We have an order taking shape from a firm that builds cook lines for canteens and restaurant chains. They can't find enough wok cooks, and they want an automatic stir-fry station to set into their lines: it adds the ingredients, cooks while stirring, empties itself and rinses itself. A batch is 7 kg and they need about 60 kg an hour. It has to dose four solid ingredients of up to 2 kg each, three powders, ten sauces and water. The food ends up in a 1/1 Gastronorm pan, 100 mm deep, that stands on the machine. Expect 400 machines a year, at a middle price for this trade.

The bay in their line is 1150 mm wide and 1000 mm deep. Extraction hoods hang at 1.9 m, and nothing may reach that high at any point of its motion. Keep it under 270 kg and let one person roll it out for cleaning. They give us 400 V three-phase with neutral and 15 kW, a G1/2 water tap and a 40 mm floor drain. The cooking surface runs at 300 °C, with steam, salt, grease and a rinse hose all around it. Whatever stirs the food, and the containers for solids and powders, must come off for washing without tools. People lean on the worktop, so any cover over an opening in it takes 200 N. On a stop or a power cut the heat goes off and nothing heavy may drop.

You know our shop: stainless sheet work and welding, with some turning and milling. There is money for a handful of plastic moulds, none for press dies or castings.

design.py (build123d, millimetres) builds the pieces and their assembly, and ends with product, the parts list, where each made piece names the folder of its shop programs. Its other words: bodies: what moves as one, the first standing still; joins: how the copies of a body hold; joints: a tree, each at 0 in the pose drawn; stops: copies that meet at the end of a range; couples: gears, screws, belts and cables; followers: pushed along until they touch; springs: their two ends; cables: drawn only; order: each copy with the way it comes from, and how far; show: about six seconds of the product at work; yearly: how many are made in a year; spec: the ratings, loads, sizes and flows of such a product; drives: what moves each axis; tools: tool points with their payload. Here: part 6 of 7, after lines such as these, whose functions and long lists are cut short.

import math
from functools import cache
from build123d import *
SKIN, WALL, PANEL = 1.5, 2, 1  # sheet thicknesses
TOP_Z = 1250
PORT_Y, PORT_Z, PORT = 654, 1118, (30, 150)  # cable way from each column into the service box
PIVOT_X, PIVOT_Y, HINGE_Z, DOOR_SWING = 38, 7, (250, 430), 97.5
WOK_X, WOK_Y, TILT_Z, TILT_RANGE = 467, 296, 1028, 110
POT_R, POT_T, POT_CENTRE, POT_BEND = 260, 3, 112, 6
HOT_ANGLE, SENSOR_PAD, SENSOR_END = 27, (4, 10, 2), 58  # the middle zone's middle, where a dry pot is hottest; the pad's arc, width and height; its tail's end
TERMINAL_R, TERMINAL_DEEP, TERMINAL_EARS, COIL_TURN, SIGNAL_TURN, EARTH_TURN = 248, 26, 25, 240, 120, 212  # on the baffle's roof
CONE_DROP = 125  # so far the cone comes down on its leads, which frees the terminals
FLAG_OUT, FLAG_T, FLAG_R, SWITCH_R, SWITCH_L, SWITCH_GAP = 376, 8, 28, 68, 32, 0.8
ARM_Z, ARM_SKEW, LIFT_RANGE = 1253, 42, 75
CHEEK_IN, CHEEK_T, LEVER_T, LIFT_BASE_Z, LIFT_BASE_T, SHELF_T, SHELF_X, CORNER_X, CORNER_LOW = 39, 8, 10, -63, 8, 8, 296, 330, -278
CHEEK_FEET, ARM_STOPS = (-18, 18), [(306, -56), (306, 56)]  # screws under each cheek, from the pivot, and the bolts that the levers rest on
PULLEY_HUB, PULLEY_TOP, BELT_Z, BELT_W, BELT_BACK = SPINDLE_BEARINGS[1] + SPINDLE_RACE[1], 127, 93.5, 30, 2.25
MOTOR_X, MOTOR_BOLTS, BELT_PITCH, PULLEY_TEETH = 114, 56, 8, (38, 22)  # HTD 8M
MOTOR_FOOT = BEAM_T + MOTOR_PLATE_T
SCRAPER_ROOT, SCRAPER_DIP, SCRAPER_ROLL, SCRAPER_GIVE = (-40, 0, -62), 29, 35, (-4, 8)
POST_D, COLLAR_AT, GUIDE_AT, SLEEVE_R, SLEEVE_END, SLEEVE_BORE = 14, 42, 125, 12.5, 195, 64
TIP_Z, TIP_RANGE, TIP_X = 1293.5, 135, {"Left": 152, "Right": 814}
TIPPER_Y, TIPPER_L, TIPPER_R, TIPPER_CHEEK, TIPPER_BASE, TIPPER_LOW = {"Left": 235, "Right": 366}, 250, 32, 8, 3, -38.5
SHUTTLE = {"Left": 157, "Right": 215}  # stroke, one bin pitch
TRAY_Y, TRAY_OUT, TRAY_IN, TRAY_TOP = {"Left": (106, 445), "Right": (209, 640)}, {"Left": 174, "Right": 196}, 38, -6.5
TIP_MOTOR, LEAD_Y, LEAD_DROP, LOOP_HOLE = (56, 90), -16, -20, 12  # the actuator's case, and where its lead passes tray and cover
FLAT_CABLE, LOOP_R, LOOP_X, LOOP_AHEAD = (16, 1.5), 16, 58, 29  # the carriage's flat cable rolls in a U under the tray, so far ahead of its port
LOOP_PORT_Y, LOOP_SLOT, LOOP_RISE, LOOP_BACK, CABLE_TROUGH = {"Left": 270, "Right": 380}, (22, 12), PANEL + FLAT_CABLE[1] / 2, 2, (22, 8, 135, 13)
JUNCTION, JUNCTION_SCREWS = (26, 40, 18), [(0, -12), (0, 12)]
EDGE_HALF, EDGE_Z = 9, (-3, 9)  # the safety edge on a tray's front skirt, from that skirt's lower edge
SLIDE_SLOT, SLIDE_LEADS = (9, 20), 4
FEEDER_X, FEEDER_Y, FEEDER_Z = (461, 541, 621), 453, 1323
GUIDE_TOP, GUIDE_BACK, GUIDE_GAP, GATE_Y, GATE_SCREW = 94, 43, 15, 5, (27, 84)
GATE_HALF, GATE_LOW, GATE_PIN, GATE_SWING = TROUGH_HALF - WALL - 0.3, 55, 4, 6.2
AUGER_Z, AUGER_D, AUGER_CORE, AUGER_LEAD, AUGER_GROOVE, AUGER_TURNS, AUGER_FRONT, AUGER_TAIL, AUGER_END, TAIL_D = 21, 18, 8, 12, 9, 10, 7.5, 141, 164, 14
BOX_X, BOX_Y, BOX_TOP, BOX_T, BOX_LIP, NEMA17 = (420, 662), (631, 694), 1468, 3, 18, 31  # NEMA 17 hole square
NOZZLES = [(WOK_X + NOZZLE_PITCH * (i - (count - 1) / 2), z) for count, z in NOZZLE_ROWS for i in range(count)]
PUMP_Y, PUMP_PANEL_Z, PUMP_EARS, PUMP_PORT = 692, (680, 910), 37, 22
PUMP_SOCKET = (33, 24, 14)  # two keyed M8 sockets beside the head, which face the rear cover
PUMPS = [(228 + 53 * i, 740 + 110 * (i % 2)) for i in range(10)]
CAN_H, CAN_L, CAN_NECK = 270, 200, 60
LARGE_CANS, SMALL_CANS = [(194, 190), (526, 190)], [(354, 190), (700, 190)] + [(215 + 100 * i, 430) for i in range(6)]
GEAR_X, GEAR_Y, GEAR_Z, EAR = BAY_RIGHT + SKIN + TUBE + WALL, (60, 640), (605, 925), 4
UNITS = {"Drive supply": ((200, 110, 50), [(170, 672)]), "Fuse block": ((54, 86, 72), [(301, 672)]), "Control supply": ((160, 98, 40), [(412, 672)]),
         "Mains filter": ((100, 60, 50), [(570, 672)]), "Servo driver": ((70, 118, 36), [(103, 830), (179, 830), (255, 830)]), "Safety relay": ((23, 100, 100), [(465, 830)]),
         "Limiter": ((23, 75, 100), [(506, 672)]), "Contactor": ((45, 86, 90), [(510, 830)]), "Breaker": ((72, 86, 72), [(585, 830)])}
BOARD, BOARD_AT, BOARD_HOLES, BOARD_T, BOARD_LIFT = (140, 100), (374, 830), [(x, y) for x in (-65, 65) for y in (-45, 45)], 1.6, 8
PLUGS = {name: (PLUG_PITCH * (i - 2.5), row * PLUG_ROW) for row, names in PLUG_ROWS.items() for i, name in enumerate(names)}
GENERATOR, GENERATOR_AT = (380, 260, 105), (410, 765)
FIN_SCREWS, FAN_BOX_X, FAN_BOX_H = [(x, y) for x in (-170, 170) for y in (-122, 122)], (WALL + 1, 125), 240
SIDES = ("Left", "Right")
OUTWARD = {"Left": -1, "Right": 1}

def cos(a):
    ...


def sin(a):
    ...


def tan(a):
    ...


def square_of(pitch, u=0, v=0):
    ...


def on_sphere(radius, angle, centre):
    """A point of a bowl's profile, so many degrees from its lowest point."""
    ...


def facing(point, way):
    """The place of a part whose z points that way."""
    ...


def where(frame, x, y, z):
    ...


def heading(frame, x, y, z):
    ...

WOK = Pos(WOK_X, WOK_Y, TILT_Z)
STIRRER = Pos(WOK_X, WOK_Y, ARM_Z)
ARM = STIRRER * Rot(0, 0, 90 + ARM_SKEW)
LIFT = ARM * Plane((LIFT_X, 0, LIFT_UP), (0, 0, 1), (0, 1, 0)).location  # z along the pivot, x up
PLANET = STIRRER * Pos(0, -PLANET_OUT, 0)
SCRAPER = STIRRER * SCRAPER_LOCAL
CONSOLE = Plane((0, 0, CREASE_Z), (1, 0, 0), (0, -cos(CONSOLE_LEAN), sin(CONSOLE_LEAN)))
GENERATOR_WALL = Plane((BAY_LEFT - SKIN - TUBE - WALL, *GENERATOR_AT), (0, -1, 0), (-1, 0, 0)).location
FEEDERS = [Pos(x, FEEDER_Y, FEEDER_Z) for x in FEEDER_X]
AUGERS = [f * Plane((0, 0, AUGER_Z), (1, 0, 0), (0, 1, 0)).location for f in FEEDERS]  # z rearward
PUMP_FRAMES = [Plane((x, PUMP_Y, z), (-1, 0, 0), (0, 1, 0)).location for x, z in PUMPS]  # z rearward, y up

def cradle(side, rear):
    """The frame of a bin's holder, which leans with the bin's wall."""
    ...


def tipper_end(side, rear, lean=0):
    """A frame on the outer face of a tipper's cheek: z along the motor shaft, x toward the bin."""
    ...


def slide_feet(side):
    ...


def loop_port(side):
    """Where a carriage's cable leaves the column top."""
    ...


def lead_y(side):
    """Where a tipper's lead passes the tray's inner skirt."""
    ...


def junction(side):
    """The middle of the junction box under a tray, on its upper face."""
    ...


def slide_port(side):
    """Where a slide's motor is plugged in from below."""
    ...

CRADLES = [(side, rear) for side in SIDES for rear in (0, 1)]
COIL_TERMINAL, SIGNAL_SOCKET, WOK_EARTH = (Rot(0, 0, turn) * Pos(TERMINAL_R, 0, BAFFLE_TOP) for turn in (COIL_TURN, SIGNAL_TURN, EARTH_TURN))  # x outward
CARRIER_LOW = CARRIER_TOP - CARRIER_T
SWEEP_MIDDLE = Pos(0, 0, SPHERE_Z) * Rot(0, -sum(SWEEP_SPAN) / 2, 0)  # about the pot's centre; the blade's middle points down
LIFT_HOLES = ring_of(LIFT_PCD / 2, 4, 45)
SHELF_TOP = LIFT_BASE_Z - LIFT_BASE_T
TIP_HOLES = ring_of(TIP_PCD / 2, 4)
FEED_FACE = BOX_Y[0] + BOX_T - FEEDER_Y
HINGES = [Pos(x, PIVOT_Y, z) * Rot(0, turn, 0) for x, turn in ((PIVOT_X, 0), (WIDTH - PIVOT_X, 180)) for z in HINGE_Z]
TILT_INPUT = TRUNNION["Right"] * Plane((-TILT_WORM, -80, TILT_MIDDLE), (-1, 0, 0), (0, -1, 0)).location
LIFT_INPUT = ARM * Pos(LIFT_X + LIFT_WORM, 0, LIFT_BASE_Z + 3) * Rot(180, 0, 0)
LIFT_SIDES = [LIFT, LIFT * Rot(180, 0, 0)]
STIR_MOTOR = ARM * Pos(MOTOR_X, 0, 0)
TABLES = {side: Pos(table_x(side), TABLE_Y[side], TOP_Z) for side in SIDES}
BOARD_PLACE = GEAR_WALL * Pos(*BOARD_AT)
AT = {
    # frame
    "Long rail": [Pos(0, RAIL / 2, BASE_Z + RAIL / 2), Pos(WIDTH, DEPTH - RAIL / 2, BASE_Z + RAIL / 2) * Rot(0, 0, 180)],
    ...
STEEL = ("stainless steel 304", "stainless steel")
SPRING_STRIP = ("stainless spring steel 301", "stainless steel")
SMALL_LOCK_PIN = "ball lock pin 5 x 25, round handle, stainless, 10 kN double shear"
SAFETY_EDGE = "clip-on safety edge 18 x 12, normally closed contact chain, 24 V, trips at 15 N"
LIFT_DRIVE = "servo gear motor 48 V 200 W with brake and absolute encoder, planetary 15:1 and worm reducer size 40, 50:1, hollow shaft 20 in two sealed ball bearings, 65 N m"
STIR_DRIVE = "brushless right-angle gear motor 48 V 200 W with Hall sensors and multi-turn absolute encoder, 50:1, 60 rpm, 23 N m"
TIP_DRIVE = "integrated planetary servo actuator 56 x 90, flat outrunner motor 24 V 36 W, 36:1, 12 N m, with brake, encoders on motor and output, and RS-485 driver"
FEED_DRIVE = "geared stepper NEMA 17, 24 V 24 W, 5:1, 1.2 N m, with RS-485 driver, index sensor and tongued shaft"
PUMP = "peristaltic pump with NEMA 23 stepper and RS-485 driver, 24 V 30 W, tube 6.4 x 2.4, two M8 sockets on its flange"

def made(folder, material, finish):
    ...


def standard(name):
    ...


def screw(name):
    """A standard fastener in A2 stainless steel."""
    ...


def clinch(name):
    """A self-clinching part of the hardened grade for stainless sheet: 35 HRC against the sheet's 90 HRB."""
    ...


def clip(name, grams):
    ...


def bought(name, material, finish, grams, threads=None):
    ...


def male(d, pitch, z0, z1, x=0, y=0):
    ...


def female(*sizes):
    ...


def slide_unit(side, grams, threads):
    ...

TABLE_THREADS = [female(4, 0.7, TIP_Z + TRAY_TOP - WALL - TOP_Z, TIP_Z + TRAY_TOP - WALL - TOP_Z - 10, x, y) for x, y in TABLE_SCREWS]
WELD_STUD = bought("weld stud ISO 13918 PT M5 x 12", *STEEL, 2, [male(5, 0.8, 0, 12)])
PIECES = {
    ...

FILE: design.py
    "Home switch": bought("inductive switch M8 x 1, 24 V PNP, range 2", "nickel-plated brass", "nickel", 10, [male(8, 1, -SWITCH_L, 0)]),
    "Switch nut": screw("ISO4035 M8x1"),
    # lift axis
    "Corner shelf": made("corner_shelf", *STEEL),
    "Corner cover": made("corner_cover", *STEEL),
    "Corner screw": screw("ISO7380 M5x8"),
    "Lift base": {**made("lift_base", *STEEL), "threads": [female(8, 1.25, LIFT_BASE_Z, SHELF_TOP, x, y) for x, y in ARM_STOPS]},
    "Lift washer": bought("heavy washer DIN 7349 M6, 17 x 3", *STEEL, 4.6),
    "Lift bolt": screw("ISO4762 M6x18"),
    "Lift cheek": made("lift_cheek", *STEEL),
    "Lift reducer": bought(LIFT_DRIVE, "aluminium", "aluminium", 1900, [female(5, 0.8, w * CHEEK_IN, w * (CHEEK_IN - 12), x, y) for w in (-1, 1) for x, y in LIFT_HOLES]),
    "Lift output": bought(LIFT_DRIVE, "steel", "bright steel", 240),
    "Lift planetary": bought(LIFT_DRIVE, "steel", "steel", 1000),
    "Lift servo": bought(LIFT_DRIVE, "aluminium", "black paint", 1500),
    "Lift cheek screw": screw("ISO10642 M5x16"),
    "Foot screw": screw("ISO4762 M5x16"),
    "Arm stop": screw("ISO4017 M8x70"),
    "Stop nut": screw("ISO4032 M8"),
    "Lift shim": bought("spacer ring 20 x 28 x 9.5", *STEEL, 22),
    "Lift shaft": made("lift_shaft", *STEEL),
    "Lift key": bought("parallel key DIN 6885 B 6 x 6 x 40", "stainless steel 316", "bright steel", 11),
    "Lever key": bought("parallel key DIN 6885 B 6 x 6 x 18", "stainless steel 316", "bright steel", 5),
    "Lift lever": made("lift_lever", *STEEL),
    "Lever hub": made("lever_hub", *STEEL),
    "Lever screw": screw("ISO7380 M6x20"),
    "Lever nut": screw("ISO4032 M6"),
    "Lever pin": bought("coiled spring pin ISO 8748 6 x 14, heavy duty", *STEEL, 2.4),
    # arm
    "Arm beam": made("arm_beam", *STEEL),
    "Arm roof": made("arm_roof", *STEEL),
    "Arm front": made("arm_front", *STEEL),
    "Arm back": made("arm_back", *STEEL),
    "Head shell": made("head_shell", *STEEL),
    "Head cap": made("head_cap", *STEEL),
    "Arm screw": screw("ISO7380 M4x6"),
    "Hood": made("hood", *STEEL),
    "Spindle housing": made("spindle_housing", *STEEL),
    "Sun gear": made("sun_gear", *STEEL),
    "Sun screw": screw("ISO4762 M5x50"),
    "Spindle bearing": standard("BEARING 6005"),
    "Spindle bearing ring": standard("BEARING 6005"),
    "Spindle circlip": clip("bore circlip DIN 472 47 x 1.75, groove 49.5 x 1.85", 7.5),
    "Spindle sleeve": made("spindle_sleeve", *STEEL),
    "Spindle seal": bought("rotary shaft seal 30 x 47 x 7, FKM", "rubber FKM", "brown rubber", 14),
    "Stirrer gearhead": bought(STIR_DRIVE, "aluminium", "aluminium", 1350, [female(5, 0.8, MOTOR_FOOT, MOTOR_FOOT + 12, x, y) for x, y in square_of(MOTOR_BOLTS)]),
    "Stirrer motor": bought(STIR_DRIVE, "aluminium", "black paint", 1100),
    "Stirrer output": bought(STIR_DRIVE, "steel", "bright steel", 230, [female(6, 1, PULLEY_TOP - 0.5, PULLEY_TOP - 15.5)]),
    "Motor plate": made("motor_plate", *STEEL),
    "Gearhead screw": screw("ISO10642 M5x16"),
    "Motor washer": screw("ISO7089 M5"),
    "Stirrer motor screw": screw("ISO7380 M5x10"),
    "Spindle pulley": bought("timing pulley HTD 8M, 38 teeth, 30 mm belt, bore 20, keyway", "aluminium", "aluminium", 660),
    "Motor pulley": bought("timing pulley HTD 8M, 22 teeth, 30 mm belt, bore 20, keyway", "aluminium", "aluminium", 200),
    "Pulley key": bought("parallel key DIN 6885 B 6 x 6 x 32", "stainless steel 316", "bright steel", 9),
    "Belt": bought("timing belt HTD 8M, 30 wide, 472 long", "rubber CR", "black rubber", 78),
    # stirrer
    "Spindle": made("spindle", *STEEL),
    "Spindle spacer": made("spindle_spacer", *STEEL),
    "Carrier": made("carrier", *STEEL),
    "Carrier hub": made("carrier_hub", *STEEL),
    "Carrier key": bought("parallel key DIN 6885 B 8 x 7 x 14", "stainless steel 316", "bright steel", 6),
    "Carrier circlip": clip("shaft circlip DIN 471 25 x 1.2, groove 23.9 x 1.3", 1.9),
    "Splash disc": made("splash_disc", *STEEL),
    "Disc rim": made("disc_rim", *STEEL),
    "Gear seal": bought("V-ring seal, low section, FKM, free bore 180, stretched onto a 200 mm seat", "rubber FKM", "brown rubber", 30),
    "Planet boss": made("planet_boss", *STEEL),
    "Planet bearing": standard("BEARING 6002"),
    "Planet bearing ring": standard("BEARING 6002"),
    "Planet spacer": made("planet_spacer", *STEEL),
    "Planet sleeve": made("planet_sleeve", *STEEL),
    "Planet circlip": clip("bore circlip DIN 472 32 x 1.2, groove 33.7 x 1.3", 2.2),
    "Planet seal": bought("rotary shaft seal 25 x 32 x 7, FKM", "rubber FKM", "brown rubber", 4),
    "Planet shaft": made("planet_shaft", *STEEL),
    "Planet gear": made("planet_gear", "phosphor bronze", "bronze"),
    "Planet pin": bought("coiled spring pin ISO 8748 4 x 24, heavy duty", *STEEL, 1.8),
    "Paddle stem": made("paddle_stem", *STEEL),
    "Paddle": made("paddle", *STEEL),
    "Stem pin": bought(SMALL_LOCK_PIN, *STEEL, 16),
    "Scraper post": made("scraper_post", *STEEL),
    "Scraper spring": made("scraper_spring", *STEEL),
    "Scraper sleeve": made("scraper_sleeve", *STEEL),
    "Scraper bush": bought("wrapped bush 14 x 16 x 15, stainless with PTFE lining, food grade", "stainless steel 316 with PTFE", "grey steel", 5),
    "Guide pin": bought(SMALL_LOCK_PIN, *STEEL, 16),
    "Scraper back": made("scraper_back", *STEEL),
    "Scraper blade": made("scraper_blade", *SPRING_STRIP),
    "Tool hub": made("tool_hub", *STEEL),
    "Tool pin": bought("ball lock pin 8 x 40, round handle, stainless, 28 kN double shear", *STEEL, 60),
    "Sweep rod": made("sweep_rod", *STEEL),
    "Sweep back": made("sweep_back", *STEEL),
    "Sweep blade": made("sweep_blade", *SPRING_STRIP),
    "Blade stud": made("blade_stud", *STEEL),
    # bin carriages
    "Left slide": slide_unit("Left", 1150, [female(4, 0.7, 0, 10, x, y) for x, y in slide_feet("Left")]),
    "Right slide": slide_unit("Right", 1250, [female(4, 0.7, 0, 10, x, y) for x, y in slide_feet("Right")]),
    "Left table": slide_unit("Left", 330, TABLE_THREADS),
    "Right table": slide_unit("Right", 330, TABLE_THREADS),
    "Slide screw": screw("ISO7380 M4x8"),
    "Left tray": made("left_tray", *STEEL),
    "Right tray": made("right_tray", *STEEL),
    "Tray screw": screw("ISO7380 M4x8"),
    "Left safety edge": bought(SAFETY_EDGE + ", 131 long", "rubber EPDM", "grey rubber", 22),
    "Right safety edge": bought(SAFETY_EDGE + ", 153 long", "rubber EPDM", "grey rubber", 26),
    "Junction box": bought("sealed junction box for a flat cable, 6 poles, 24 V 4 A, IP67", "PA6 V0", "black plastic", 22, [female(4, 0.7, 0, -8, x, y) for x, y in JUNCTION_SCREWS]),
    "Junction screw": screw("ISO7380 M4x8"),
    "Bin stop": made("bin_stop", *STEEL),
    "Tipper base": made("tipper_base", *STEEL),
    "Glide strip": bought("self-adhesive glide strip 20 x 200 x 2", "UHMW polyethylene", "white plastic", 7.5),
    "Tipper cover": made("tipper_cover", *STEEL),
    "Cover grommet": bought("grommet 12 x 5 for 1.5 mm sheet", "rubber EPDM", "black rubber", 0.6),
    "Tray grommet": bought("grommet 12 x 5 for 2 mm sheet", "rubber EPDM", "black rubber", 0.7),
    "Loop grommet": bought("sealed right-angle grommet 22 x 12 for a flat cable 16 x 1.5, IP67", "rubber EPDM", "black rubber", 3),
    "Cable trough": made("cable_trough", *STEEL),
    "Slide grommet": bought("self-adhesive sealing grommet 9 x 20 for two cables, IP67", "rubber EPDM", "black rubber", 1.3),
    "Tipper cheek": made("tipper_cheek", *STEEL),
    "Cheek pin": bought("weld pin 14 x 25", *STEEL, 30),
    "Tipper cheek screw": screw("ISO7380 M4x14"),
    "Tipper nut": clinch("CLINCH M4"),
    "Tipper cover screw": screw("ISO7380 M3x6"),
    "Tipper motor": bought(TIP_DRIVE, "aluminium and steel", "black paint", 560, [female(4, 0.7, 0, -10, x, y) for x, y in TIP_HOLES]),
    "Tipper shaft": bought(TIP_DRIVE, "stainless steel 303", "bright steel", 45),
    "Tipper motor screw": screw("ISO7380 M4x16"),
    "Lever bar": made("lever_bar", *STEEL),
    "Rear hub": made("rear_hub", *STEEL),
    "Lever grub screw": screw("ISO4026 M5x6"),
    "Lever plate": made("lever_plate", *STEEL),
    "Bin plate": made("bin_plate", *STEEL),
    "Left strap": made("left_strap", *STEEL),
    "Right strap": made("right_strap", *STEEL),
    "Bin block": made("bin_block", "acetal (POM)", "white plastic"),
    "Bin catch": {**made("bin_catch", *SPRING_STRIP), "flexible": True},
    "Bin catch screw": screw("ISO7380 M4x6"),
    "Lever plate washer": screw("ISO7089 M4"),
    "Lever plate screw": screw("ISO7380 M4x40"),
    "Left bin": made("left_bin", "PP", "white plastic"),
    "Right bin": made("right_bin", "PP", "white plastic"),
    # powder feeders
    "Feeder box": made("feeder_box", *STEEL),
    "Feeder cover": made("feeder_cover", *STEEL),
    "Feeder cover screw": screw("ISO7380 M3x5"),
    "Hopper tray": made("hopper_tray", *STEEL),
    "Hopper yoke": made("hopper_yoke", *STEEL),
    "Tray bracket": made("tray_bracket", *STEEL),
    "Left guide": made("left_guide", *STEEL),
    "Right guide": made("right_guide", *STEEL),
    "Gate": made("gate", *STEEL),
    "Gate screw": bought("low-head shoulder screw 4 x 3.2, M3 x 4", "stainless steel 303", "stainless steel", 0.8, [male(3, 0.5, 0, -4)]),
    "Gate nut": clinch("CLINCH M3"),
    "Hopper": made("hopper", "PP", "white plastic"),
    "Hopper lid": made("hopper_lid", "PP", "white plastic"),
    "Spout": made("spout", "acetal (POM)", "white plastic"),
    "Tail bush": made("tail_bush", "acetal (POM)", "white plastic"),
    "Auger": made("auger", "acetal (POM)", "white plastic"),
    "Auger clip": {"bought": "DIN6799 12", "material": "stainless spring steel 1.4122", "finish": STEEL[1]},
    "Feeder motor": bought(FEED_DRIVE, "steel", "black paint", 430, [female(3, 0.5, FEED_FACE, FEED_FACE + 6, x, y) for x, y in square_of(NEMA17)]),
    "Feeder shaft": bought(FEED_DRIVE, "stainless steel 303", "bright steel", 15),
    "Feeder motor screw": screw("ISO7380 M3x8"),
    # liquids
    "Nozzle plate": made("nozzle_plate", *STEEL),
    "Nozzle block": made("nozzle_block", *STEEL),
    "Nozzle": made("nozzle", "stainless steel 316", "polished stainless steel"),
    "Nozzle union": bought("non-drip check valve, push-in for 8 mm tube, barb for 6.4 bore hose, food grade, 10 bar", "acetal with FKM rings", "grey plastic", 7),
    "Pump panel": made("pump_panel", *STEEL),
    "Pump": bought(PUMP, "steel and PPS", "dark grey plastic", 720),
    "Pump rotor": bought(PUMP, "stainless steel 303", "stainless steel", 70),
    "Pump screw": screw("ISO7380 M4x8"),
    "Pump nut": clinch("CLINCH M4"),
    "Large can": bought("food can 10 l with dip tube cap", "HDPE", "white plastic", 400),
    "Small can": bought("food can 4 l with dip tube cap", "HDPE", "white plastic", 190),
    "Utensil box": bought("food box 140 x 200 x 80", "PP", "white plastic", 140),
    "Water valve": bought("water inlet G1/2: solenoid valve 24 V 5 W with backflow preventer, flow meter and open branch, two barbs for 6.4 bore hose", "brass", "brass", 420, [male(21, 1.814, 0, -22)]),
    "Valve nut": bought("back nut G1/2", "brass", "brass", 14, [female(21, 1.814, 0, 6)]),
    # electrics
    "Gear plate": made("gear_plate", *STEEL),
    "Drive supply": bought("enclosed power supply 48 V 600 W, 12.5 A", "aluminium", "aluminium", 1200),
    "Fuse block": bought("fuse holder 3 poles for 10 x 38 fuses: 6 A, 8 A, 4 A", "PA6 V0", "white plastic", 190),
    "Control supply": bought("enclosed power supply 24 V 320 W, 13 A", "aluminium", "aluminium", 750),
    "Mains filter": bought("three-phase mains filter 440 V 30 A", "steel", "zinc steel", 700),
    "Servo driver": bought("servo driver 48 V, 15 A peak, RS-485, brake output", "aluminium", "black paint", 330),
    "Safety relay": bought("two-channel safety relay 24 V, contacts 10 A", "PA6 V0", "#e2b90f plastic", 190),
    "Limiter": bought("safety temperature limiter EN 14597, type K input, set to 330 C, hand reset, 24 V 2 W", "PA6 V0", "grey plastic", 170),
    "Contactor": bought("contactor 3 poles 32 A, coil 24 V", "PA6 V0", "grey plastic", 480),
    "Breaker": bought("circuit breaker and isolator 4 poles 32 A, with 30 mA earth leakage trip", "PA6 V0", "white plastic", 460),
    "Unit screw": screw("ISO4762 M4x8"),
    "Unit nut": clinch("CLINCH M4"),
    "Control board": made("control_board", "FR4", "green"),
    "Board standoff": clinch("STANDOFF M3x10"),
    "Board screw": screw("ISO7380 M3x6"),
    "Generator plate": made("generator_plate", *STEEL),
    "Generator": bought("induction generator 400 V 15 kW, 20 to 40 kHz, isolated RS-485, three thermocouple inputs, with heat sink thermistor", "aluminium", "aluminium", 9000,
                        [female(4, 0.7, GENERATOR[2], GENERATOR[2] - 10, x, y) for x, y in FIN_SCREWS]),
    "Generator screw": screw("ISO4762 M4x8"),
    "Generator nut": clinch("CLINCH M4"),
    "Fin cover": made("fin_cover", *STEEL),
    "Fin screw": screw("ISO7380 M4x8"),
    "Fan box": made("fan_box", *STEEL),
    "Vent fan screw": screw("ISO4762 M4x45"),
    "Vent fan nut": clinch("CLINCH M4"),
    "Port grommet": bought("oval grommet 30 x 150 for 1.5 mm sheet", "rubber EPDM", "black rubber", 10),
    "Lead grommet": bought("grommet for a 16.5 hole in 1.5 mm sheet", "silicone", "grey rubber", 1),
    "Earth stud": WELD_STUD,
    "Earth nut": screw("ISO4032 M5"),
    "Earth lug": bought("ring terminal M5 for 6 mm2, with toothed washer", "tinned copper", "tin", 4),
    "Mains gland": bought("cable gland M32 x 1.5 for a 20 mm cable", "PA6", "black plastic", 40, [male(32, 1.5, 0, -12)]),
    "Gland nut": bought("lock nut M32 x 1.5", "PA6", "black plastic", 6, [female(32, 1.5, 0, 7)]),
}


def nth(name, *numbers):
    return [f"{name}-{n}" for n in numbers]


def every(*names):
    return [f"{name}-{n + 1}" for name in names for n in range(len(AT[name]))]


def share(name, k, of):
    """The k-th of so many equal shares of a piece's copies, from 0."""
    count = len(AT[name]) // of
    return nth(name, *range(k * count + 1, (k + 1) * count + 1))


def shares(k, of, *names):
    return [c for name in names for c in share(name, k, of)]


def place_of(copy):
    name, _, number = copy.rpartition("-")
    return AT[name][int(number) - 1]


def bin_name(side, rear):
    return f"{side.lower()} {'rear' if rear else 'front'} bin"


def bin_copies(side, rear):
    s, k = SIDES.index(side), CRADLES.index((side, rear))
    holder = [f"Rear hub-{s + 1}", f"{side} strap-1", *share("Bin catch screw", s, 2)] if rear else shares(s, 2, "Lever bar", "Lever plate", "Bin plate", "Lever plate washer", "Lever plate screw", "Bin block")
    return shares(k, 4, "Tipper shaft", "Lever grub screw", "Bin catch") + holder + [f"{side} bin-{rear + 1}"]


BODIES = {
    "frame": ["Floor-1"],
    "wok": every("Drum", "Support ring", "Ledge", "Pot ledge", "Socket", "Drive socket", "Pot", "Pot stud", "Pot nut", "Rim seal", "Rim ring", "Blanket", "Coil former", "Inner winding", "Middle winding",
                 "Outer winding", "Ferrite", "Wall sensor", "Limit sensor", "Mica liner", "Coil terminal", "Signal socket", "Signal plug", "Terminal stud", "Terminal nut",
                 "Fan deck", "Deck nut", "Vent baffle", "Cone lid", "Lid spacer", "Lid screw", "Lead bush",
                 "Pot sensor", "Former insert", "Pillar", "Pillar screw", "Cone", "Cone screw", "Coil fan screw", "Coil fan nut", "Flange bearing ring", "Ring grub screw", "Idle shaft", "Drive shaft",
                 "Idle lock screw", "Drive pin", "Tilt key", "Tilt output", "Tilt flag", "Flag screw") + ["Fan-1", "End washer-1", "End screw-1", "Earth stud-3", "Earth lug-3", "Earth nut-3"],
    "arm": every("Lift output", "Lift shim", "Lift shaft", "Lift key", "Lever key", "Lift lever", "Lever hub", "Lever screw", "Lever nut", "Arm beam", "Arm roof", "Arm front", "Arm back", "Head shell", "Head cap",
                 "Arm screw", "Hood", "Spindle housing", "Sun gear", "Sun screw", "Spindle bearing", "Spindle seal", "Stirrer gearhead", "Stirrer motor", "Stirrer motor screw", "Belt",
                 "Motor plate", "Gearhead screw", "Motor washer", "Lever pin", "Spindle circlip", "Spindle sleeve")
    + nth("End washer", 2, 3) + nth("End screw", 2, 3) + ["Lead grommet-3"],
    "stirrer": every("Spindle", "Spindle spacer", "Spindle bearing ring", "Spindle pulley", "Carrier", "Splash disc", "Planet boss", "Planet bearing", "Scraper post", "Scraper spring", "Sweep rod", "Sweep back", "Sweep blade",
                     "Carrier hub", "Carrier key", "Carrier circlip", "Planet circlip", "Planet sleeve", "Tool hub", "Tool pin", "Disc rim", "Gear seal", "Planet seal")
    + nth("Blade stud", 1, 2, 3) + ["Pulley key-1", "End washer-4", "End screw-4"],
    "stirrer drive": every("Stirrer output", "Motor pulley") + ["Pulley key-2", "End washer-5", "End screw-5"],
    "planet": every("Planet bearing ring", "Planet shaft", "Planet gear", "Planet pin", "Planet spacer", "Paddle stem", "Paddle", "Stem pin"),
    "scraper": every("Scraper sleeve", "Scraper bush", "Guide pin", "Scraper back", "Scraper blade") + nth("Blade stud", 4, 5),
    **{f"{side.lower()} carriage": [f"{side} table-1", f"{side} tray-1", f"{side} safety edge-1"]
       + shares(s, 2, "Tray screw", "Bin stop", "Tipper base", "Tipper cover", "Tipper cheek", "Tipper cheek screw", "Junction box", "Junction screw",
                "Cover grommet", "Tray grommet", "Glide strip", "Tipper nut", "Tipper cover screw", "Tipper motor", "Tipper motor screw")
       + every("Cheek pin") * (side == "Left") for s, side in enumerate(SIDES)},
    **{bin_name(*c): bin_copies(*c) for c in CRADLES},
    **{f"auger {n}": [f"Auger-{n}", f"Auger clip-{n}", f"Feeder shaft-{n}"] for n in (1, 2, 3)},
    **{f"gate {n}": [f"Gate-{n}", *nth("Gate screw", n, n + 3), *nth("Gate nut", n, n + 3)] for n in (1, 2, 3)},
    **{f"pump rotor {n}": [f"Pump rotor-{n}"] for n in range(1, len(PUMPS) + 1)},
    **{f"{side.lower()} door": shares(s, 2, "Door", "Door pull", "Window", "Hinge leaf", "Strike plate") for s, side in enumerate(SIDES)},
}


def joined(kind, first, *others):
    """Joins one copy to each of the others; a bare name stands for its only copy."""
    whole = lambda c: c if c[-1].isdigit() else c + "-1"
    return [[whole(first), whole(other), kind] for other in others]


def paired(kind, first, second):
    return [[a, b, kind] for a, b in zip(every(first), every(second))]


# Welds are TIG, and those that show are ground flush and regrained. Sockets and trunnion plates are welded on a mandrel through both bores.
# Bearings and gears over the food have food-grade grease.
# No screw stands below the splash disc. Those on the wok, arm and tippers go in with food-grade thread locker, which is no join here
JOINS = [
    *joined("weld", "Long rail-1", *every("Side rail", "Cross rail"), *nth("Castor pad", 1, 2), "Floor"),
    *joined("weld", "Long rail-2", *every("Side rail", "Cross rail"), *nth("Castor pad", 3, 4), "Floor"),
    *joined("weld", "Side rail-1", *nth("Castor pad", 1, 3)), *joined("weld", "Side rail-2", *nth("Castor pad", 2, 4)),
    *paired("weld", "Castor nut", "Castor pad"), *joined("weld", "Floor", *every("Upright"), "Left frame", "Right frame", "Left wall", "Right wall"),
    *joined("weld", "Header", "Left frame", "Right frame", *every("Beam")), *paired("weld", "Beam", "Upright"),
    *joined("weld", "Counter", *every("Beam", "Post"), "Counter edge", "Residue tank", *every("Tank side"), "Left wall", "Right wall", "Splash wall", "Recess", "Console"),
    *joined("weld", "Residue tank", "Drain pipe", *every("Tank side")), *joined("weld", "Drain pipe", "Floor"),
    *[j for s in (0, 1) for j in joined("weld", f"Tank side-{s + 1}", *share("Cover pin", s, 2))], *joined("rests", "Tank cover", *every("Cover pin")),
    *joined("weld", "Tank cover", *every("Cover bar")),
    *joined("weld", "Counter edge", "Left frame", "Right frame"), *joined("weld", "Column floor", "Right frame", "Beam-2"),
    *joined("weld", "Generator floor", "Left frame", "Counter", "Partition"), *joined("weld", "Left frame", *every("Fan hood")),
    *joined("weld", "Partition", "Left wall", "Counter"), *joined("weld", "Right frame", *every("Vent hood")), *[j for side in SIDES for j in joined("glue", f"{side} gasket", f"{side} frame")],
    *paired("press", "Nozzle union", "Nozzle"),  # the union's ring seals and its collet holds
    *joined("weld", "Bracket pad-1", "Post-2"), *joined("weld", "Bracket pad-2", "Post-3"), *joined("weld", "Bracket pad-3", "Post-4"),
    *joined("glue", "Trunnion plate-1", "Left wall"), *joined("glue", "Trunnion plate-2", "Right wall"),  # bedded in sealant round the shaft's hole
    *joined("weld", "Trunnion plate-1", *nth("Post", 1, 2)), *joined("weld", "Trunnion plate-2", *nth("Post", 3, 4)),
    *joined("weld", "Left wall", "Splash wall", "Recess", "Left cap", "Left frame", "Upright-1", "Corner shelf", "Pump panel"),
    *joined("weld", "Right wall", "Splash wall", "Console", "Right frame", "Upright-2", "Pump panel"),
    *joined("weld", "Left frame", "Left cap", *nth("Hinge arm", 1, 2)), *joined("weld", "Right frame", "Console", *nth("Hinge arm", 3, 4)),
    *joined("weld", "Splash wall", "Corner shelf", "Nozzle plate", "Feeder box"),
    *joined("weld", "Nozzle block", "Nozzle plate", *every("Nozzle")), *joined("weld", "Recess", "Hook"),
    *joined("weld", "Gear plate", *nth("Post", 3, 4), "Upright-2"), *joined("weld", "Generator plate", *nth("Post", 1, 2), "Upright-1"),
    *joined("weld", "Feeder box", *every("Hopper tray")), *paired("weld", "Tray bracket", "Hopper tray"), *paired("weld", "Left guide", "Hopper tray"), *paired("weld", "Right guide", "Hopper tray"),
    *paired("rests", "Hopper", "Hopper tray"), *paired("rests", "Hopper lid", "Hopper"), *paired("press", "Spout", "Hopper"), *paired("press", "Tail bush", "Hopper"),
    *[j for n in (1, 2, 3) for j in joined("weld", f"Hopper tray-{n}", *share("Hopper yoke", n - 1, 3))], *paired("snap", "Auger clip", "Auger"),
    *paired("weld", "Door pull", "Door"), *paired("glue", "Window", "Door"), *paired("glue", "Strike plate", "Door"),
    *joined("weld", "Door-1", *nth("Hinge leaf", 1, 2)), *joined("weld", "Door-2", *nth("Hinge leaf", 3, 4)),
    *joined("glue", "Speaker", "Console"), *joined("snap", "Gun clip", "Hook"),
    *[[c, "Floor-1", "rests"] for c in every("Large can", "Small can", "Utensil box")],
    # weld studs, clinch nuts and standoffs
    *joined("weld", "Gear plate", "Earth stud-1"), *joined("weld", "Generator plate", "Earth stud-2"), *joined("weld", "Vent baffle", "Earth stud-3", *every("Terminal stud")),
    *joined("press", "Gear plate", *every("Board standoff", "Unit nut")), *joined("press", "Generator plate", *every("Generator nut")), *joined("press", "Left frame", *every("Vent fan nut")),
    *joined("press", "Header", *every("Header nut")), *joined("press", "Pump panel", *every("Pump nut")), *[j for n in (1, 2, 3) for j in joined("press", f"Gate-{n}", *nth("Gate nut", n, n + 3))],
    *[j for s, side in enumerate(SIDES) for j in joined("press", f"{side} frame", *every(f"{side} frame nut")) + joined("press", f"{side} wall", *share("Wall nut", s, 2))
      + joined("press", f"Tipper base-{s + 1}", *share("Tipper nut", s, 2))],
    *joined("weld", "Drum", "Support ring", "Ledge", "Pot ledge"), *joined("weld", "Support ring", "Socket", "Drive socket"),
    *joined("weld", "Rim ring", "Pot", *every("Pot stud")),  # the pot is changed with its ring: cone lowered, unplugged and off, then twelve nuts
    *joined("weld", "Cone", "Fan deck", "Vent baffle"), *joined("press", "Fan deck", *every("Deck nut")),
    *joined("glue", "Mica liner", "Middle winding"), *joined("glue", "Blanket", "Mica liner", *every("Wall sensor", "Limit sensor")),  # refractory cement
    *joined("glue", "Coil former", "Inner winding", "Middle winding", "Outer winding", "Pot sensor", *every("Ferrite")),
    *[[c, "Coil former-1", "press"] for c in every("Former insert")],  # melted in
    *paired("press", "Trunnion seal", "Trunnion plate"), *joined("press", "Idle shaft", *every("Lead bush")), *joined("press", "Drive pin", "Drive socket", "Drive shaft"),
    *[j for s in (0, 1) for j in joined("press", f"Flange bearing-{s + 1}", *share("Bearing pin", s, 2)) + joined("press", f"Trunnion plate-{s + 1}", share("Bearing pin", s, 2)[0])],
    *[j for s in (0, 1) for pin in share("Lever pin", s, 2) for j in joined("press", pin, f"Lift lever-{s + 1}", "Arm beam")],
    *paired("weld", "Lift lever", "Lever hub"),
    *joined("weld", "Head shell", "Head cap", "Arm front", "Arm back"), *joined("weld", "Arm roof", "Arm front", "Arm back", "Head cap"),
    *joined("press", "Spindle housing", "Spindle seal"), *joined("press", "Spindle", *every("Spindle bearing ring")),
    *joined("snap", "Spindle circlip", "Spindle housing"), *joined("snap", "Planet circlip", "Planet boss"), *joined("snap", "Carrier circlip", "Spindle"),
    *joined("weld", "Carrier", "Carrier hub", "Splash disc", "Scraper post"), *joined("weld", "Sweep rod", "Tool hub", "Sweep back"), *joined("weld", "Scraper sleeve", "Scraper back"),
    *joined("weld", "Sweep back", *nth("Blade stud", 1, 2, 3)), *joined("weld", "Scraper back", *nth("Blade stud", 4, 5)),
    *joined("snap", "Sweep blade", "Blade stud-2"), *joined("snap", "Scraper blade", *nth("Blade stud", 4, 5)),
    *joined("snap", "Tool pin", "Tool hub", "Spindle"), *joined("snap", "Stem pin", "Planet shaft", "Paddle stem"), *joined("snap", "Guide pin", "Scraper sleeve"),
    *joined("weld", "Splash disc", "Disc rim"), *joined("press", "Gear seal", "Disc rim"), *joined("press", "Scraper sleeve", *every("Scraper bush")),
    *joined("press", "Planet boss", "Carrier", "Planet seal"), *joined("press", "Planet shaft", *every("Planet bearing ring")),
    *joined("press", "Planet pin", "Planet shaft", "Planet gear"), *joined("weld", "Paddle stem", "Paddle"),
    *[j for s, side in enumerate(SIDES) for j in joined("weld", f"{side} tray", f"Tipper base-{s + 1}", *share("Bin stop", s, 2)) + joined("weld", f"{side} strap", f"Rear hub-{s + 1}")],
    *[[f"Bin catch-{k}", f"{side} bin-{rear + 1}", "snap"] for k, (side, rear) in enumerate(CRADLES, 1)],
    *paired("weld", "Lever plate", "Lever bar"), *joined("weld", "Cheek pin", "Tipper cheek"), *paired("glue", "Glide strip", "Tipper base"),
    *joined("glue", "Slide grommet-1", "Left cap"), *joined("glue", "Slide grommet-2", "Console"),
    *joined("weld", "Cable trough-1", "Left cap"), *joined("weld", "Cable trough-2", "Console"), *[j for side in SIDES for j in joined("clamp", f"{side} safety edge", f"{side} tray")],
]

UP, DOWN, LEFT, RIGHT, FORE, AFT = [0, 0, 1], [0, 0, -1], [-1, 0, 0], [1, 0, 0], [0, -1, 0], [0, 1, 0]
OUT = {"Left": LEFT, "Right": RIGHT}
CLEAR = 1500


def hinge(name, on, moves, frame, span=None, **more):
    return {"name": name, "type": "hinge", "on": on, "moves": moves, "at": where(frame, 0, 0, 0), "axis": heading(frame, 0, 0, 1), **({"range": span} if span else {}), **more}


JOINTS = [
    hinge("tilt", "frame", "wok", facing(WOK.position, RIGHT), [0, TILT_RANGE], after={"lift": LIFT_RANGE}),
    hinge("lift", "frame", "arm", LIFT, [0, LIFT_RANGE]),
    hinge("stir", "arm", "stirrer", STIRRER),
    hinge("stir motor", "arm", "stirrer drive", STIR_MOTOR * Pos(0, 0, 60)),
    hinge("planet", "stirrer", "planet", PLANET * Pos(0, 0, CARRIER_LOW)),
    {"name": "scraper", "type": "slide", "on": "stirrer", "moves": "scraper", "at": where(SCRAPER, 0, 0, GUIDE_AT), "axis": heading(SCRAPER, 0, 0, -1), "range": list(SCRAPER_GIVE),
     "after": {"lift": LIFT_RANGE}},
    *[{"name": f"{side.lower()} shuttle", "type": "slide", "on": "frame", "moves": f"{side.lower()} carriage", "at": where(TABLES[side], 0, 0, 10), "axis": FORE, "range": [0, SHUTTLE[side]]} for side in SIDES],
    *[hinge(bin_name(side, rear) + " tip", f"{side.lower()} carriage", bin_name(side, rear), facing(tipper_end(side, rear).position, (0, -OUTWARD[side], 0)), [0, TIP_RANGE],
            **({"after": {f"{side.lower()} shuttle": SHUTTLE[side]}} if rear else {})) for side, rear in CRADLES],
    *[hinge(f"feed {n}", "frame", f"auger {n}", f * Pos(0, 0, FEED_FACE)) for n, f in enumerate(AUGERS, 1)],
    *[hinge(f"gate {n}", "frame", f"gate {n}", facing(where(f, 0, *GATE_SCREW), LEFT), [0, GATE_SWING], holds_by="load") for n, f in enumerate(FEEDERS, 1)],
    *[hinge(f"pump {n}", "frame", f"pump rotor {n}", f) for n, f in enumerate(PUMP_FRAMES, 1)],
    *[hinge(f"{side.lower()} door", "frame", f"{side.lower()} door", facing(HINGES[2 * s].position, (0, 0, OUTWARD[side])), [0, DOOR_SWING],
            holds_by=[f"Door catch-{s + 1}", f"Strike plate-{s + 1}"]) for s, side in enumerate(SIDES)],
]

DRIVES = [
    {"joint": "tilt", "by": ["Tilt reducer-1", "Tilt output-1"], "rated": 75, "peak": 120, "speed": 24, "brake": True},
    {"joint": "lift", "by": ["Lift reducer-1", "Lift output-1"], "rated": 65, "peak": 90, "speed": 24, "brake": True},
    {"joint": "stir", "by": ["Stirrer gearhead-1", "Stirrer output-1"], "rated": 39, "peak": 60, "speed": 200},
    *[{"joint": f"{side.lower()} shuttle", "by": [f"{side} slide-1", f"{side} table-1"], "rated": 150, "peak": 200, "speed": 100} for side in SIDES],
    *[{"joint": bin_name(*c) + " tip", "by": [f"Tipper motor-{k}", f"Tipper shaft-{k}"], "rated": 12, "peak": 18, "speed": 60, "brake": True} for k, c in enumerate(CRADLES, 1)],
    *[{"joint": f"feed {n}", "by": [f"Feeder motor-{n}", f"Feeder shaft-{n}"], "rated": 1.2, "peak": 1.5, "speed": 600} for n in (1, 2, 3)],
    *[{"joint": f"pump {n}", "by": [f"Pump-{n}", f"Pump rotor-{n}"], "rated": 0.6, "peak": 0.9, "speed": 1800} for n in range(1, len(PUMPS) + 1)],
]


def put(way, *copies, travel=CLEAR, **more):
    """One step; a bare name stands for all copies of that piece."""
    names = [n for c in copies for n in ([c] if c[0] == "@" or c[-1].isdigit() else every(c))]
    return {"put": names, **({"from": way, "travel": travel} if way else {}), **more}


def each(way, *copies):
    return [put(way, c) for c in copies]


def driven(*copies, travel=CLEAR, out=False):
    """Steps for parts that go in along their own axes, one step for each direction. out: they come by the side opening of their column."""
    ways = {}
    for c in put(None, *copies)["put"]:
        side = CLEAR * (-1 if place_of(c).position.X < WOK_X else 1) * out
        ways.setdefault((side, *(round(v, 4) for v in heading(place_of(c), 0, 0, 1))), []).append(c)
    return [put(None, *names, path=[[v * travel for v in way], [side, 0, 0]]) if side else put(way, *names, travel=travel) for (side, *way), names in ways.items()]


def group(name, *steps):
    return {"group": name, "steps": list(steps)}


def clinched(sheet, *nuts, travel=CLEAR):
    """A sheet gets its clinch nuts on the bench; the group bears the sheet's name."""
    return [group(sheet, put(None, sheet), *driven(*nuts, travel=travel))]


def carriage_steps(s, side):
    low, n, steps = side.lower(), s + 1, []
    for rear, way in ((0, FORE), (1, AFT)):
        k = 2 * s + rear
        steps += [group(f"{low} motor {rear + 1}", put(None, f"Tipper cheek-{k + 1}"), *driven("Cheek pin") * (k == 0), put([-v for v in way], f"Tipper motor-{k + 1}", f"Tipper shaft-{k + 1}"),
                        *driven(*share("Tipper motor screw", k, 4))),
                  put(way, f"@{low} motor {rear + 1}"), *driven(*share("Tipper cheek screw", k, 4))]
    upward = heading(cradle(side, 0), 0, 0, 1)
    cover = group(f"{low} tipper cover", put(None, f"Tipper cover-{n}"), *driven(f"Cover grommet-{n}"))
    front = group(f"{low} front holder", put(None, f"Lever bar-{n}"), put(UP, f"Lever plate-{n}"), *each(upward, f"Bin block-{n}", f"Bin catch-{2 * n - 1}", f"Bin plate-{n}"),
                  *driven(*share("Lever plate washer", s, 2)), *driven(*share("Lever plate screw", s, 2)))
    rear = group(f"{low} rear holder", put(None, f"{side} strap-1"), put(FORE, f"Rear hub-{n}"), put(upward, f"Bin catch-{2 * n}"), *driven(*share("Bin catch screw", s, 2)))
    return [put(UP, f"Loop grommet-{n}"), put(None, f"Slide grommet-{n}", path=[[0, 0, -60], [OUTWARD[side] * CLEAR, 0, 0]]), put(UP, f"{side} slide-1", f"{side} table-1"), *driven(*share("Slide screw", s, 2), travel=60, out=True),
            *clinched(f"Tipper base-{n}", *share("Tipper nut", s, 2), travel=20),
            group(f"{low} carriage", put(None, f"{side} tray-1"), put(DOWN, f"@Tipper base-{n}"), put(UP, *share("Bin stop", s, 2)), put(DOWN, f"Glide strip-{n}"), put([-v for v in OUT[side]], f"Tray grommet-{n}"),
                  put(DOWN, f"{side} safety edge", f"Junction box-{n}"), *driven(*share("Junction screw", s, 2)), *steps, cover, put(UP, f"@{low} tipper cover"), *driven(*share("Tipper cover screw", s, 2)), front, put(FORE, f"@{low} front holder"), rear, put(AFT, f"@{low} rear holder"),
                  *driven(*share("Lever grub screw", s, 2))),
            put(UP, f"@{low} carriage"), *driven(*share("Tray screw", s, 2)), put(upward, f"{side} bin")]

PIVOT_WAYS = [heading(f, 0, 0, 1) for f in LIFT_SIDES]
ORDER = [
    # the welded cabinet
    put(None, "Long rail-1"), *each(UP, "Side rail", "Cross rail", "Long rail-2"), put(DOWN, "Castor pad"), put(UP, "Castor nut"),
    group("Left frame", put(None, "Left frame"), *driven("Left frame nut", "Vent fan nut"), put(RIGHT, "Generator floor")),
    group("Right frame", put(None, "Right frame"), *driven("Right frame nut"), put(LEFT, "Column floor")), *clinched("Header", "Header nut"),
    *each(UP, "Floor", "Upright", "@Left frame", "@Right frame"), put(FORE, "@Header"), put(UP, "Beam"),
    group("tank", put(None, "Residue tank"), put(LEFT, "Tank side-1"), put(RIGHT, "Tank side-2"), *driven("Cover pin", travel=40)), put(UP, "Drain pipe"),
    group("counter", put(None, "Counter"), *each(DOWN, "Counter edge", "@tank")), put(UP, "@counter"), *each(UP, "Post", "Trunnion plate"),
    *driven("Bracket pad"), group("generator plate", put(None, "Generator plate"), put(RIGHT, "Generator nut"), put(LEFT, "Earth stud-2")),
    put(LEFT, "@generator plate"), group("gear plate", put(None, "Gear plate"), put(LEFT, "Board standoff", "Unit nut"), put(RIGHT, "Earth stud-1")), put(RIGHT, "@gear plate"),
    *[step for s, side in enumerate(SIDES) for step in clinched(f"{side} wall", *share("Wall nut", s, 2))], *clinched("Pump panel", "Pump nut"),
    *each(UP, "@Left wall", "@Right wall", "@Pump panel", "Splash wall", "Recess", "Partition"), put(AFT, "Vent hood", "Fan hood"), put(FORE, "Hook"), put(FORE, "Left cap"), put(FORE, "Console"), put(UP, "Cable trough"),
    put(UP, "Corner shelf"),
    group("nozzles", put(None, "Nozzle plate"), put(FORE, "Nozzle block"), put(FORE, *nth("Nozzle", *range(7, 12))), put(FORE, *nth("Nozzle", *range(1, 7)))), put(FORE, "@nozzles"),
    *[step for n in (1, 2, 3) for step in clinched(f"Gate-{n}", *nth("Gate nut", n, n + 3), travel=20)],
    *[group(f"tray {n}", put(None, f"Hopper tray-{n}"), put(DOWN, f"Tray bracket-{n}"), put(UP, *share("Hopper yoke", n - 1, 3)), put(UP, f"Left guide-{n}", f"Right guide-{n}"), put(UP, f"@Gate-{n}"),
            *driven(*nth("Gate screw", n, n + 3))) for n in (1, 2, 3)],
    put(UP, "Feeder box"), *each(FORE, "@tray 1", "@tray 2", "@tray 3"),
    *[put(None, f"Hinge arm-{n}", f"Hinge leaf-{n}", path=[[-way * 60, 0, 0], [0, -CLEAR, 0]]) for n, way in ((1, -1), (2, -1), (3, 1), (4, 1))],
    put(FORE, "Door catch"), put(None, "Catch screw", path=[[0, 0, -30], [0, -CLEAR, 0]]),
    *[step for n in (1, 2) for step in (group(f"door {n}", put(None, f"Door-{n}"), put(UP, f"Door pull-{n}"), put(AFT, f"Strike plate-{n}")), put(FORE, f"@door {n}"))],
    *[put(None, f"Window-{n}", path=[[0, 40, 0], [0, 0, 15], [way * CLEAR, 0, 0]]) for n, way in ((1, -1), (2, 1))],
    *[put(DOWN, f"Castor fork-{n}", f"Castor wheel-{n}", f"Castor foot-{n}") for n in (1, 2, 3, 4)],
    *[put(None, name, path=[[0, 0, -30], [0, -CLEAR, 0]]) for name in ("Corner cover", "Corner screw")],
    put(AFT, *nth("Lead grommet", 1, 2)), put(UP, "Lead grommet-4"), *[put(None, f"Port grommet-{n}", path=[[way * 40, 0, 0], [0, CLEAR, 0]]) for n, way in ((1, 1), (2, -1))],
    # the wok and its tilt drive
    group("wok", put(None, "Drum"), put(UP, "Support ring"), put(LEFT, "Socket"), put(RIGHT, "Drive socket"), put(UP, "Pot ledge"), put(DOWN, "Ledge"),
          group("pot", put(None, "Pot"), put(UP, "Rim ring"), put(DOWN, "Pot stud")), *each(UP, "Rim seal", "@pot"), *driven("Pot nut")),
    *driven("Trunnion seal"), *[put(OUT[side], f"Flange bearing-{n}", f"Flange bearing ring-{n}") for n, side in enumerate(SIDES, 1)], *driven("Bearing pin"), *driven("Bearing bolt"),
    group("idle shaft", put(None, "Idle shaft"), *driven("Lead bush")),
    put(FORE, "@wok"), put(LEFT, "@idle shaft"), *driven("Drive shaft"), *driven("Idle lock screw", "Drive pin"), *driven("Ring grub screw", travel=12, out=True),
    # the leads are drawn through the trunnion into the open drum; the cone is wired to them as it hangs below, and is then raised
    group("coil", put(None, "Coil former"), put(DOWN, "Former insert"), put(UP, "Inner winding", "Middle winding", "Outer winding"), *each(UP, "Mica liner", "Blanket"), put(UP, "Wall sensor", "Limit sensor"),
          *each(DOWN, "Ferrite", "Pot sensor", "Pillar")), *clinched("Fan deck", "Deck nut"),
    group("cone", put(None, "Cone"), *each(UP, "@Fan deck", "Vent baffle", "Earth stud-3", "Terminal stud", "Coil terminal"), put(UP, "Signal socket", "Signal plug"), *each(UP, "Terminal nut", "Earth lug-3", "Earth nut-3", "Fan-1"),
          *driven("Coil fan screw"), *driven("Coil fan nut"), put(UP, "@coil"), *driven("Pillar screw"), *each(DOWN, "Lid spacer", "Cone lid"), *driven("Lid screw")),
    put(None, "@cone", path=[[0, 0, -CONE_DROP], [0, -CLEAR, 0]]), put(None, "Cone screw", path=[[0, 0, -160], [0, -CLEAR, 0]]),
    group("switch", put(None, "Switch bracket"), put(LEFT, "Home switch"), *driven("Switch nut")), put(LEFT, "@switch"), put(LEFT, "Tilt flag"), *driven("Flag screw", travel=30, out=True),
    put(None, "Tilt key", path=[[0, 0, 10], [CLEAR, 0, 0]]),
    group("tilt drive", put(None, "Torque bracket"), put(RIGHT, "Tilt reducer", "Tilt output", "Tilt planetary", "Tilt servo"), *driven("Reducer screw")),
    put(RIGHT, "@tilt drive"), *driven("Bracket washer"), *driven("Bracket screw"), *each(RIGHT, "End washer-1", "End screw-1"),
    # the arm
    group("planet", put(None, "Planet shaft"), put(UP, "Planet bearing-1", "Planet bearing ring-1"), put(UP, "Planet spacer", "Planet sleeve"), put(UP, "Planet bearing-2", "Planet bearing ring-2")),
    group("carrier", put(None, "Carrier"), *each(UP, "Carrier hub", "Splash disc", "Disc rim"), put(DOWN, "Scraper post"), *each(UP, "Gear seal", "Planet boss", "@planet", "Planet circlip", "Planet gear"),
          *driven("Planet pin", travel=28), put(DOWN, "Planet seal")),
    group("spindle", put(None, "Spindle"), put(UP, "Spindle bearing-1", "Spindle bearing ring-1"), put(UP, "Spindle spacer", "Spindle sleeve"), put(UP, "Spindle bearing-2", "Spindle bearing ring-2")),
    group("paddle", put(None, "Paddle stem"), put(DOWN, "Paddle")),
    group("sweep", put(None, "Tool hub"), put(RIGHT, "Sweep rod"), put(AFT, "Sweep back"), put(AFT, *nth("Blade stud", 1, 2, 3)), put(heading(SWEEP_MIDDLE, 0, 0, -1), "Sweep blade")),
    group("scraper", put(None, "Scraper sleeve"), *driven("Scraper back"), *driven(*nth("Blade stud", 4, 5)), *each(heading(SCRAPER, 0, 0, -1), *nth("Scraper bush", 2, 1)), *driven("Scraper blade")),
    group("pivot", put(None, "Lift reducer", "Lift output", "Lift planetary", "Lift servo"), *driven("Lift cheek"), *driven("Lift cheek screw"),
          group("lift base", put(None, "Lift base"), *each(UP, "Stop nut", "Arm stop")), put(heading(ARM, -1, 0, 0), "@lift base"), *driven("Foot screw"),
          group("lift shaft", put(None, "Lift shaft"), put(UP, "Lift key")), put(PIVOT_WAYS[0], "@lift shaft"),
          *[step for n, way in enumerate(PIVOT_WAYS, 1) for step in (put(way, f"Lift shim-{n}"), put(UP, f"Lever key-{n}"),
                                                                    group(f"lever {n}", put(None, f"Lift lever-{n}"), put(way, f"Lever hub-{n}")),
                                                                    *each(way, f"@lever {n}", f"End washer-{n + 1}", f"End screw-{n + 1}"))]),
    group("arm", put(None, "Arm beam"), put(heading(ARM, 1, 0, 0), "@pivot"), *driven("Lever pin"), *driven("Lever screw"), *driven("Lever nut", travel=20),
          group("stirrer drive", put(None, "Motor plate"), put(UP, "Stirrer gearhead", "Stirrer motor", "Stirrer output"), *driven("Gearhead screw")),
          *each(UP, "@stirrer drive", "Spindle housing"),
          *each(UP, "@spindle", "Spindle circlip"), *each(DOWN, "Spindle seal", "Hood", "Sun gear"), *driven("Sun screw"), put(None, "Carrier key", path=[[10, 0, 0], [0, 0, -CLEAR]]),
          *each(DOWN, "@carrier", "Carrier circlip"),
          put(DOWN, "@paddle"), *driven("Stem pin", travel=34), put(DOWN, "@sweep"), *driven("Tool pin"), *driven("Scraper spring"), put(heading(SCRAPER, 0, 0, 1), "@scraper"), *driven("Guide pin", travel=60),
          put(RIGHT, "Pulley key-1"), put(heading(ARM, 1, 0, 0), "Pulley key-2"), put(UP, "Spindle pulley", "Motor pulley"), put(UP, *nth("End washer", 4, 5)),
          put(UP, *nth("End screw", 4, 5)), put(None, "Belt", in_place="wound"),  # the endless belt slides on with its two pulleys
          *driven("Motor washer", travel=40), *driven("Stirrer motor screw", travel=40),  # tightened once the belt is taut
          group("arm cover", put(None, "Arm roof"), *map(put, PIVOT_WAYS, ("Arm front", "Arm back")), put(heading(ARM, -1, 0, 0), "Head shell"), put(UP, "Head cap"), *driven("Lead grommet-3")),
          put(UP, "@arm cover"), *driven("Arm screw")),
    put(UP, "@arm"), *[put(None, *nth("Lift washer", n, n + 2), path=[[0, 0, 10], heading(ARM, -90, way * 10, 0), [0, 0, CLEAR]]) for n, way in ((1, -1), (2, 1))], *driven("Lift bolt"),
    # feeders, pumps and carriages
    *[put(AFT, f"Feeder motor-{n}", f"Feeder shaft-{n}") for n in (1, 2, 3)], *driven("Feeder motor screw", travel=20), put(UP, "Feeder cover"), *driven("Feeder cover screw"),
    *[step for n in (1, 2, 3) for step in (group(f"hopper {n}", put(None, f"Hopper-{n}"), put(None, f"Spout-{n}", path=[[0, 40, 0], [0, 0, CLEAR]]),
                                                 put(None, f"Tail bush-{n}", path=[[0, -20, 0], [0, 0, CLEAR]]), put(FORE, f"Auger-{n}"), put(LEFT, f"Auger clip-{n}")),
                                           put(UP, f"@hopper {n}"))],
    put(UP, "Hopper lid"),
    put(AFT, "Nozzle union"), *[put(AFT, f"Pump-{n}", f"Pump rotor-{n}") for n in range(1, len(PUMPS) + 1)], *driven("Pump screw"), *driven("Water valve", travel=60), *driven("Valve nut"),
    *carriage_steps(0, "Left"), *carriage_steps(1, "Right"),
    # electrics, console, gun and covers
    put(None, "Fan-2", path=[[0, -30, 0], [-CLEAR, 0, 0]]), put(LEFT, "Fan box"), *driven("Vent fan screw", travel=100, out=True),
    put(LEFT, "Generator"), *driven("Generator screw"), put(LEFT, "Fin cover"), *driven("Fin screw"),
    put(RIGHT, *UNITS, "Earth lug-1"), put(LEFT, "Earth lug-2"), *driven("Unit screw", *nth("Earth nut", 1, 2)), put(RIGHT, "Control board"), *driven("Board screw"), *driven("Mains gland"), *driven("Gland nut", travel=30, out=True),
    *driven("Touch screen", "Stop guard", "Selector", "Push button", "Signal lamp"), *driven("Stop button"), *driven("Screen nut", travel=50, out=True),
    put(None, *nth("Contact block", 1, 2, 3), path=[heading(CONSOLE.location, 0, 0, -20), [0, 60, -50], [CLEAR, 0, 0]]), put(None, "Contact block-4", "Speaker", path=[[0, 32, 0], [CLEAR, 0, 0]]),
    put(FORE, "Gun tap", "Tap handle", "Tap hose nut"), *driven("Tap nut", travel=30, out=True), put(None, "Gun body", "Gun lever", "Gun clip", "Gun ferrule", "Gun nut", path=[[0, 0, 13], [0, -CLEAR, 0]]),
    *[put(None, *cans, path=[[way * 60, 0, 0], [0, 0, 45], [way * CLEAR, 0, 0]])
      for way, cans in ((-1, ["Large can-1", *nth("Small can", 1, 3, 4, 5)]), (1, ["Large can-2", *nth("Small can", 2, 6, 7, 8)]))],
    put(None, "Utensil box", path=[[0, 0, 45], [CLEAR, 0, 0]]),
    group("strainer", put(None, "Tank cover"), put(DOWN, "Cover bar")), put(None, "@strainer", path=[[0, 0, 20], [0, -CLEAR, 0]]),
    *each(LEFT, "Left gasket", "Left panel"), *each(RIGHT, "Right gasket", "Right panel"), *driven("Panel screw"), put(AFT, "Rear cover"), *driven("Rear screw"),
]


def cable(d, finish, *corners, radii={}):
    """A cable through these corners, bent at each with a little over three diameters' radius, or as radii says by the corner's number.
    A corner is a point of the frame, or (body, point)."""
    bodies, points = zip(*[(c[0], Vector(c[1])) if isinstance(c[0], str) else ("frame", Vector(c)) for c in corners])
    ways = [(b - a).normalized() for a, b in zip(points, points[1:])]
    through = [(bodies[0], points[0], ways[0])]
    for k, (body, point, a, b) in enumerate(zip(bodies[1:], points[1:], ways, ways[1:]), 1):
        run = radii.get(k, 3.1 * d) * tan(a.get_angle(b) / 2)
        through += [(body, point - a * run, a), (body, point + b * run, b)]
    through.append((bodies[-1], points[-1], ways[-1]))
    return {"d": d, "finish": finish, "through": [[body, [round(v, 2) for v in point], [round(v, 4) for v in way]] for body, point, way in through]}


def terminal(name, y, reach, n=0):
    """A unit's terminal, y from its middle, and the corner so far above it (below, if negative)."""
    (_, h, deep), places = UNITS[name]
    x, y, z = GEAR_X + 0.88 * deep, places[n][0] + y, places[n][1] + math.copysign(h / 2 - 12, reach)
    return [(x, y, z), (x, y, z + reach)]


def plug(name, reach):
    """A plug of the control board, and the corner so far in front of it."""
    return [where(BOARD_PLACE, *PLUGS[name], BOARD_LIFT + BOARD_T + out) for out in (0, reach)]


def behind(x, up, deep, reach):
    """The back of a part in the console, and the corner so far behind it."""
    return [where(CONSOLE.location, x, up, -deep - more) for more in (0, reach)]


def pump_plug(pump, way):
    """A pump's left or right socket, and the corner behind it."""
    across, up, out = PUMP_SOCKET
    return [(pump[0] + way * across, PUMP_Y + out + more, pump[1] + up) for more in (0, 32)]


def crossing(name, x, z, end):
    """From a plug of the board up the right column, and through its wall port toward the left."""
    start, (_, y, level) = plug(name, 1)
    return [start, (x, y, level), (x, PORT_Y, level), (x, PORT_Y, z), (end, PORT_Y, z)]


def on(body, frame, *points):
    return [(body, where(frame, *p)) for p in points]


def in_drum(*points):
    """Corners in the wok, each by radius, angle and height."""
    return on("wok", WOK, *[(r * cos(a), r * sin(a), z) for r, a, z in points])


def on_bowl(radius, angle, turn):
    """A corner so far from the pot's centre, and so many degrees from its lowest point."""
    r, z = on_sphere(radius, angle, POT_CENTRE)
    return in_drum((r, turn, z))[0]


def through_trunnion(u, v):
    return [(32 - v, WOK_Y + u, TILT_Z + v), *on("wok", WOK, (-254, u, v))]


def drum_loop(r, turn, frame, across, up):
    """Round the inside of the drum, past a terminal and back onto it: the slack on which the cone comes down."""
    way = math.copysign(1, turn - 180)
    return in_drum((r, 180 + way * 30, -8), (r, turn, -14), (r, turn + way * 24, -14), (r, turn + way * 24, -62)) + on("wok", WOK * frame, (5, across, up + 36), (5, across, up))


def wok_lead(d, finish, y, bore, loop):
    """From the generator in a slack loop to the hollow trunnion, and on inside the drum."""
    return cable(d, finish, (LEAD_X, y, LEAD_Z), (LEAD_X, y, LEAD_Z + 45), (32 - bore[1], y - 40, TILT_Z - 50), *through_trunnion(*bore), *loop)


def sensor_lead(turn, across):
    """From a wall sensor's tail round the pot to the socket."""
    span, r = (SIGNAL_TURN - turn + 180) % 360 - 180, POT_R + POT_T + 2
    steps = math.ceil(abs(span) / 25)
    return cable(3, GREY, on_bowl(r, SENSOR_END, turn), on_bowl(r, SENSOR_END + 3, turn), *in_drum(*[(240, turn + span * k / steps, -30) for k in range(1, steps)], (222, SIGNAL_TURN - span / 20, -70)),
                 *on("wok", WOK * SIGNAL_SOCKET, (-30, across, 17), (-TERMINAL_DEEP / 2, across, 17)))


def carriage_cables(side):
    """The flat cable from the slide's plug, round its U to the junction box; from there to the tipper's actuators and to the safety edge."""
    body, way, (px, py), (sx, sy), box = f"{side.lower()} carriage", OUTWARD[side], loop_port(side), slide_port(side), junction(side)
    (wide, length, _), low, high, bight = JUNCTION, TOP_Z + LOOP_RISE, box.position.Z - FLAT_CABLE[1] / 2, py - LOOP_AHEAD - LOOP_R
    x, y, z, gap = TIP_X[side], TIPPER_Y[side] + TIPPER_L / 2, TIP_Z + LEAD_DROP, TIPPER_L / 2 - TIPPER_CHEEK - TIP_MOTOR[1]
    riding = lambda *points: [(body, point) for point in points]
    return [cable(4, GREY, (sx, sy + SLIDE_LEADS, TOP_Z), (sx, sy + SLIDE_LEADS, TOP_Z - 40), (px, py + LOOP_BACK, TOP_Z - 40), (px, py + LOOP_BACK, TOP_Z - 12)),
            cable(FLAT_CABLE[1], GREY, (px, py + LOOP_BACK, TOP_Z - 12), (px, py + LOOP_BACK, low), (px, bight, low), *riding((px, bight, high), (px, box.position.Y - length / 2, high)),
                  radii={2: LOOP_R, 3: LOOP_R}),
            cable(4, GREY, *riding((px - way * wide / 2, lead_y(side), z), (x + way * 6, lead_y(side), z), (x + way * 6, y + way * gap, z))),
            cable(4, GREY, *riding((x, y - gap, TIP_Z), (x, y + gap, TIP_Z))),
            cable(3, GREY, *riding(*[(x + way * (TRAY_IN + WALL + 3.5), at, z + 5) for at in (box.position.Y - length / 2, TRAY_Y[side][0] + 7)], (x + way * (TRAY_IN + WALL + 3.5), TRAY_Y[side][0] + 7, TIP_Z + TIPPER_LOW + EDGE_Z[1])))]


def edge_lead(side, *route):
    """The safety edge's two cores, from the flat cable's end to the safety relay."""
    px, py = loop_port(side)
    return cable(3, "yellow rubber", (px, py + LOOP_BACK, TOP_Z - 12), *route, *terminal("Safety relay", OUTWARD[side] * 3, 54)[::-1])


POWER, EARTH, SERVO, GREY, CLEAR_TUBE = "black rubber", "green rubber", "orange rubber", "grey rubber", "#e8e6dc rubber"
LEAD_X, LEAD_Z = GENERATOR_WALL.position.X - 40, GENERATOR_AT[1] + GENERATOR[1] / 2
TILT_PLUG, LIFT_PLUG = (where(f, 36, 0, 160) for f in (TILT_INPUT, LIFT_INPUT))
MOTOR_TOP = FEEDER_Z + AUGER_Z + 21
CAN_MOUTHS = sorted((x, y + CAN_NECK - 12) for x, y in LARGE_CANS + SMALL_CANS)
*SAUCE_NOZZLES, WATER_NOZZLE = sorted(NOZZLES)
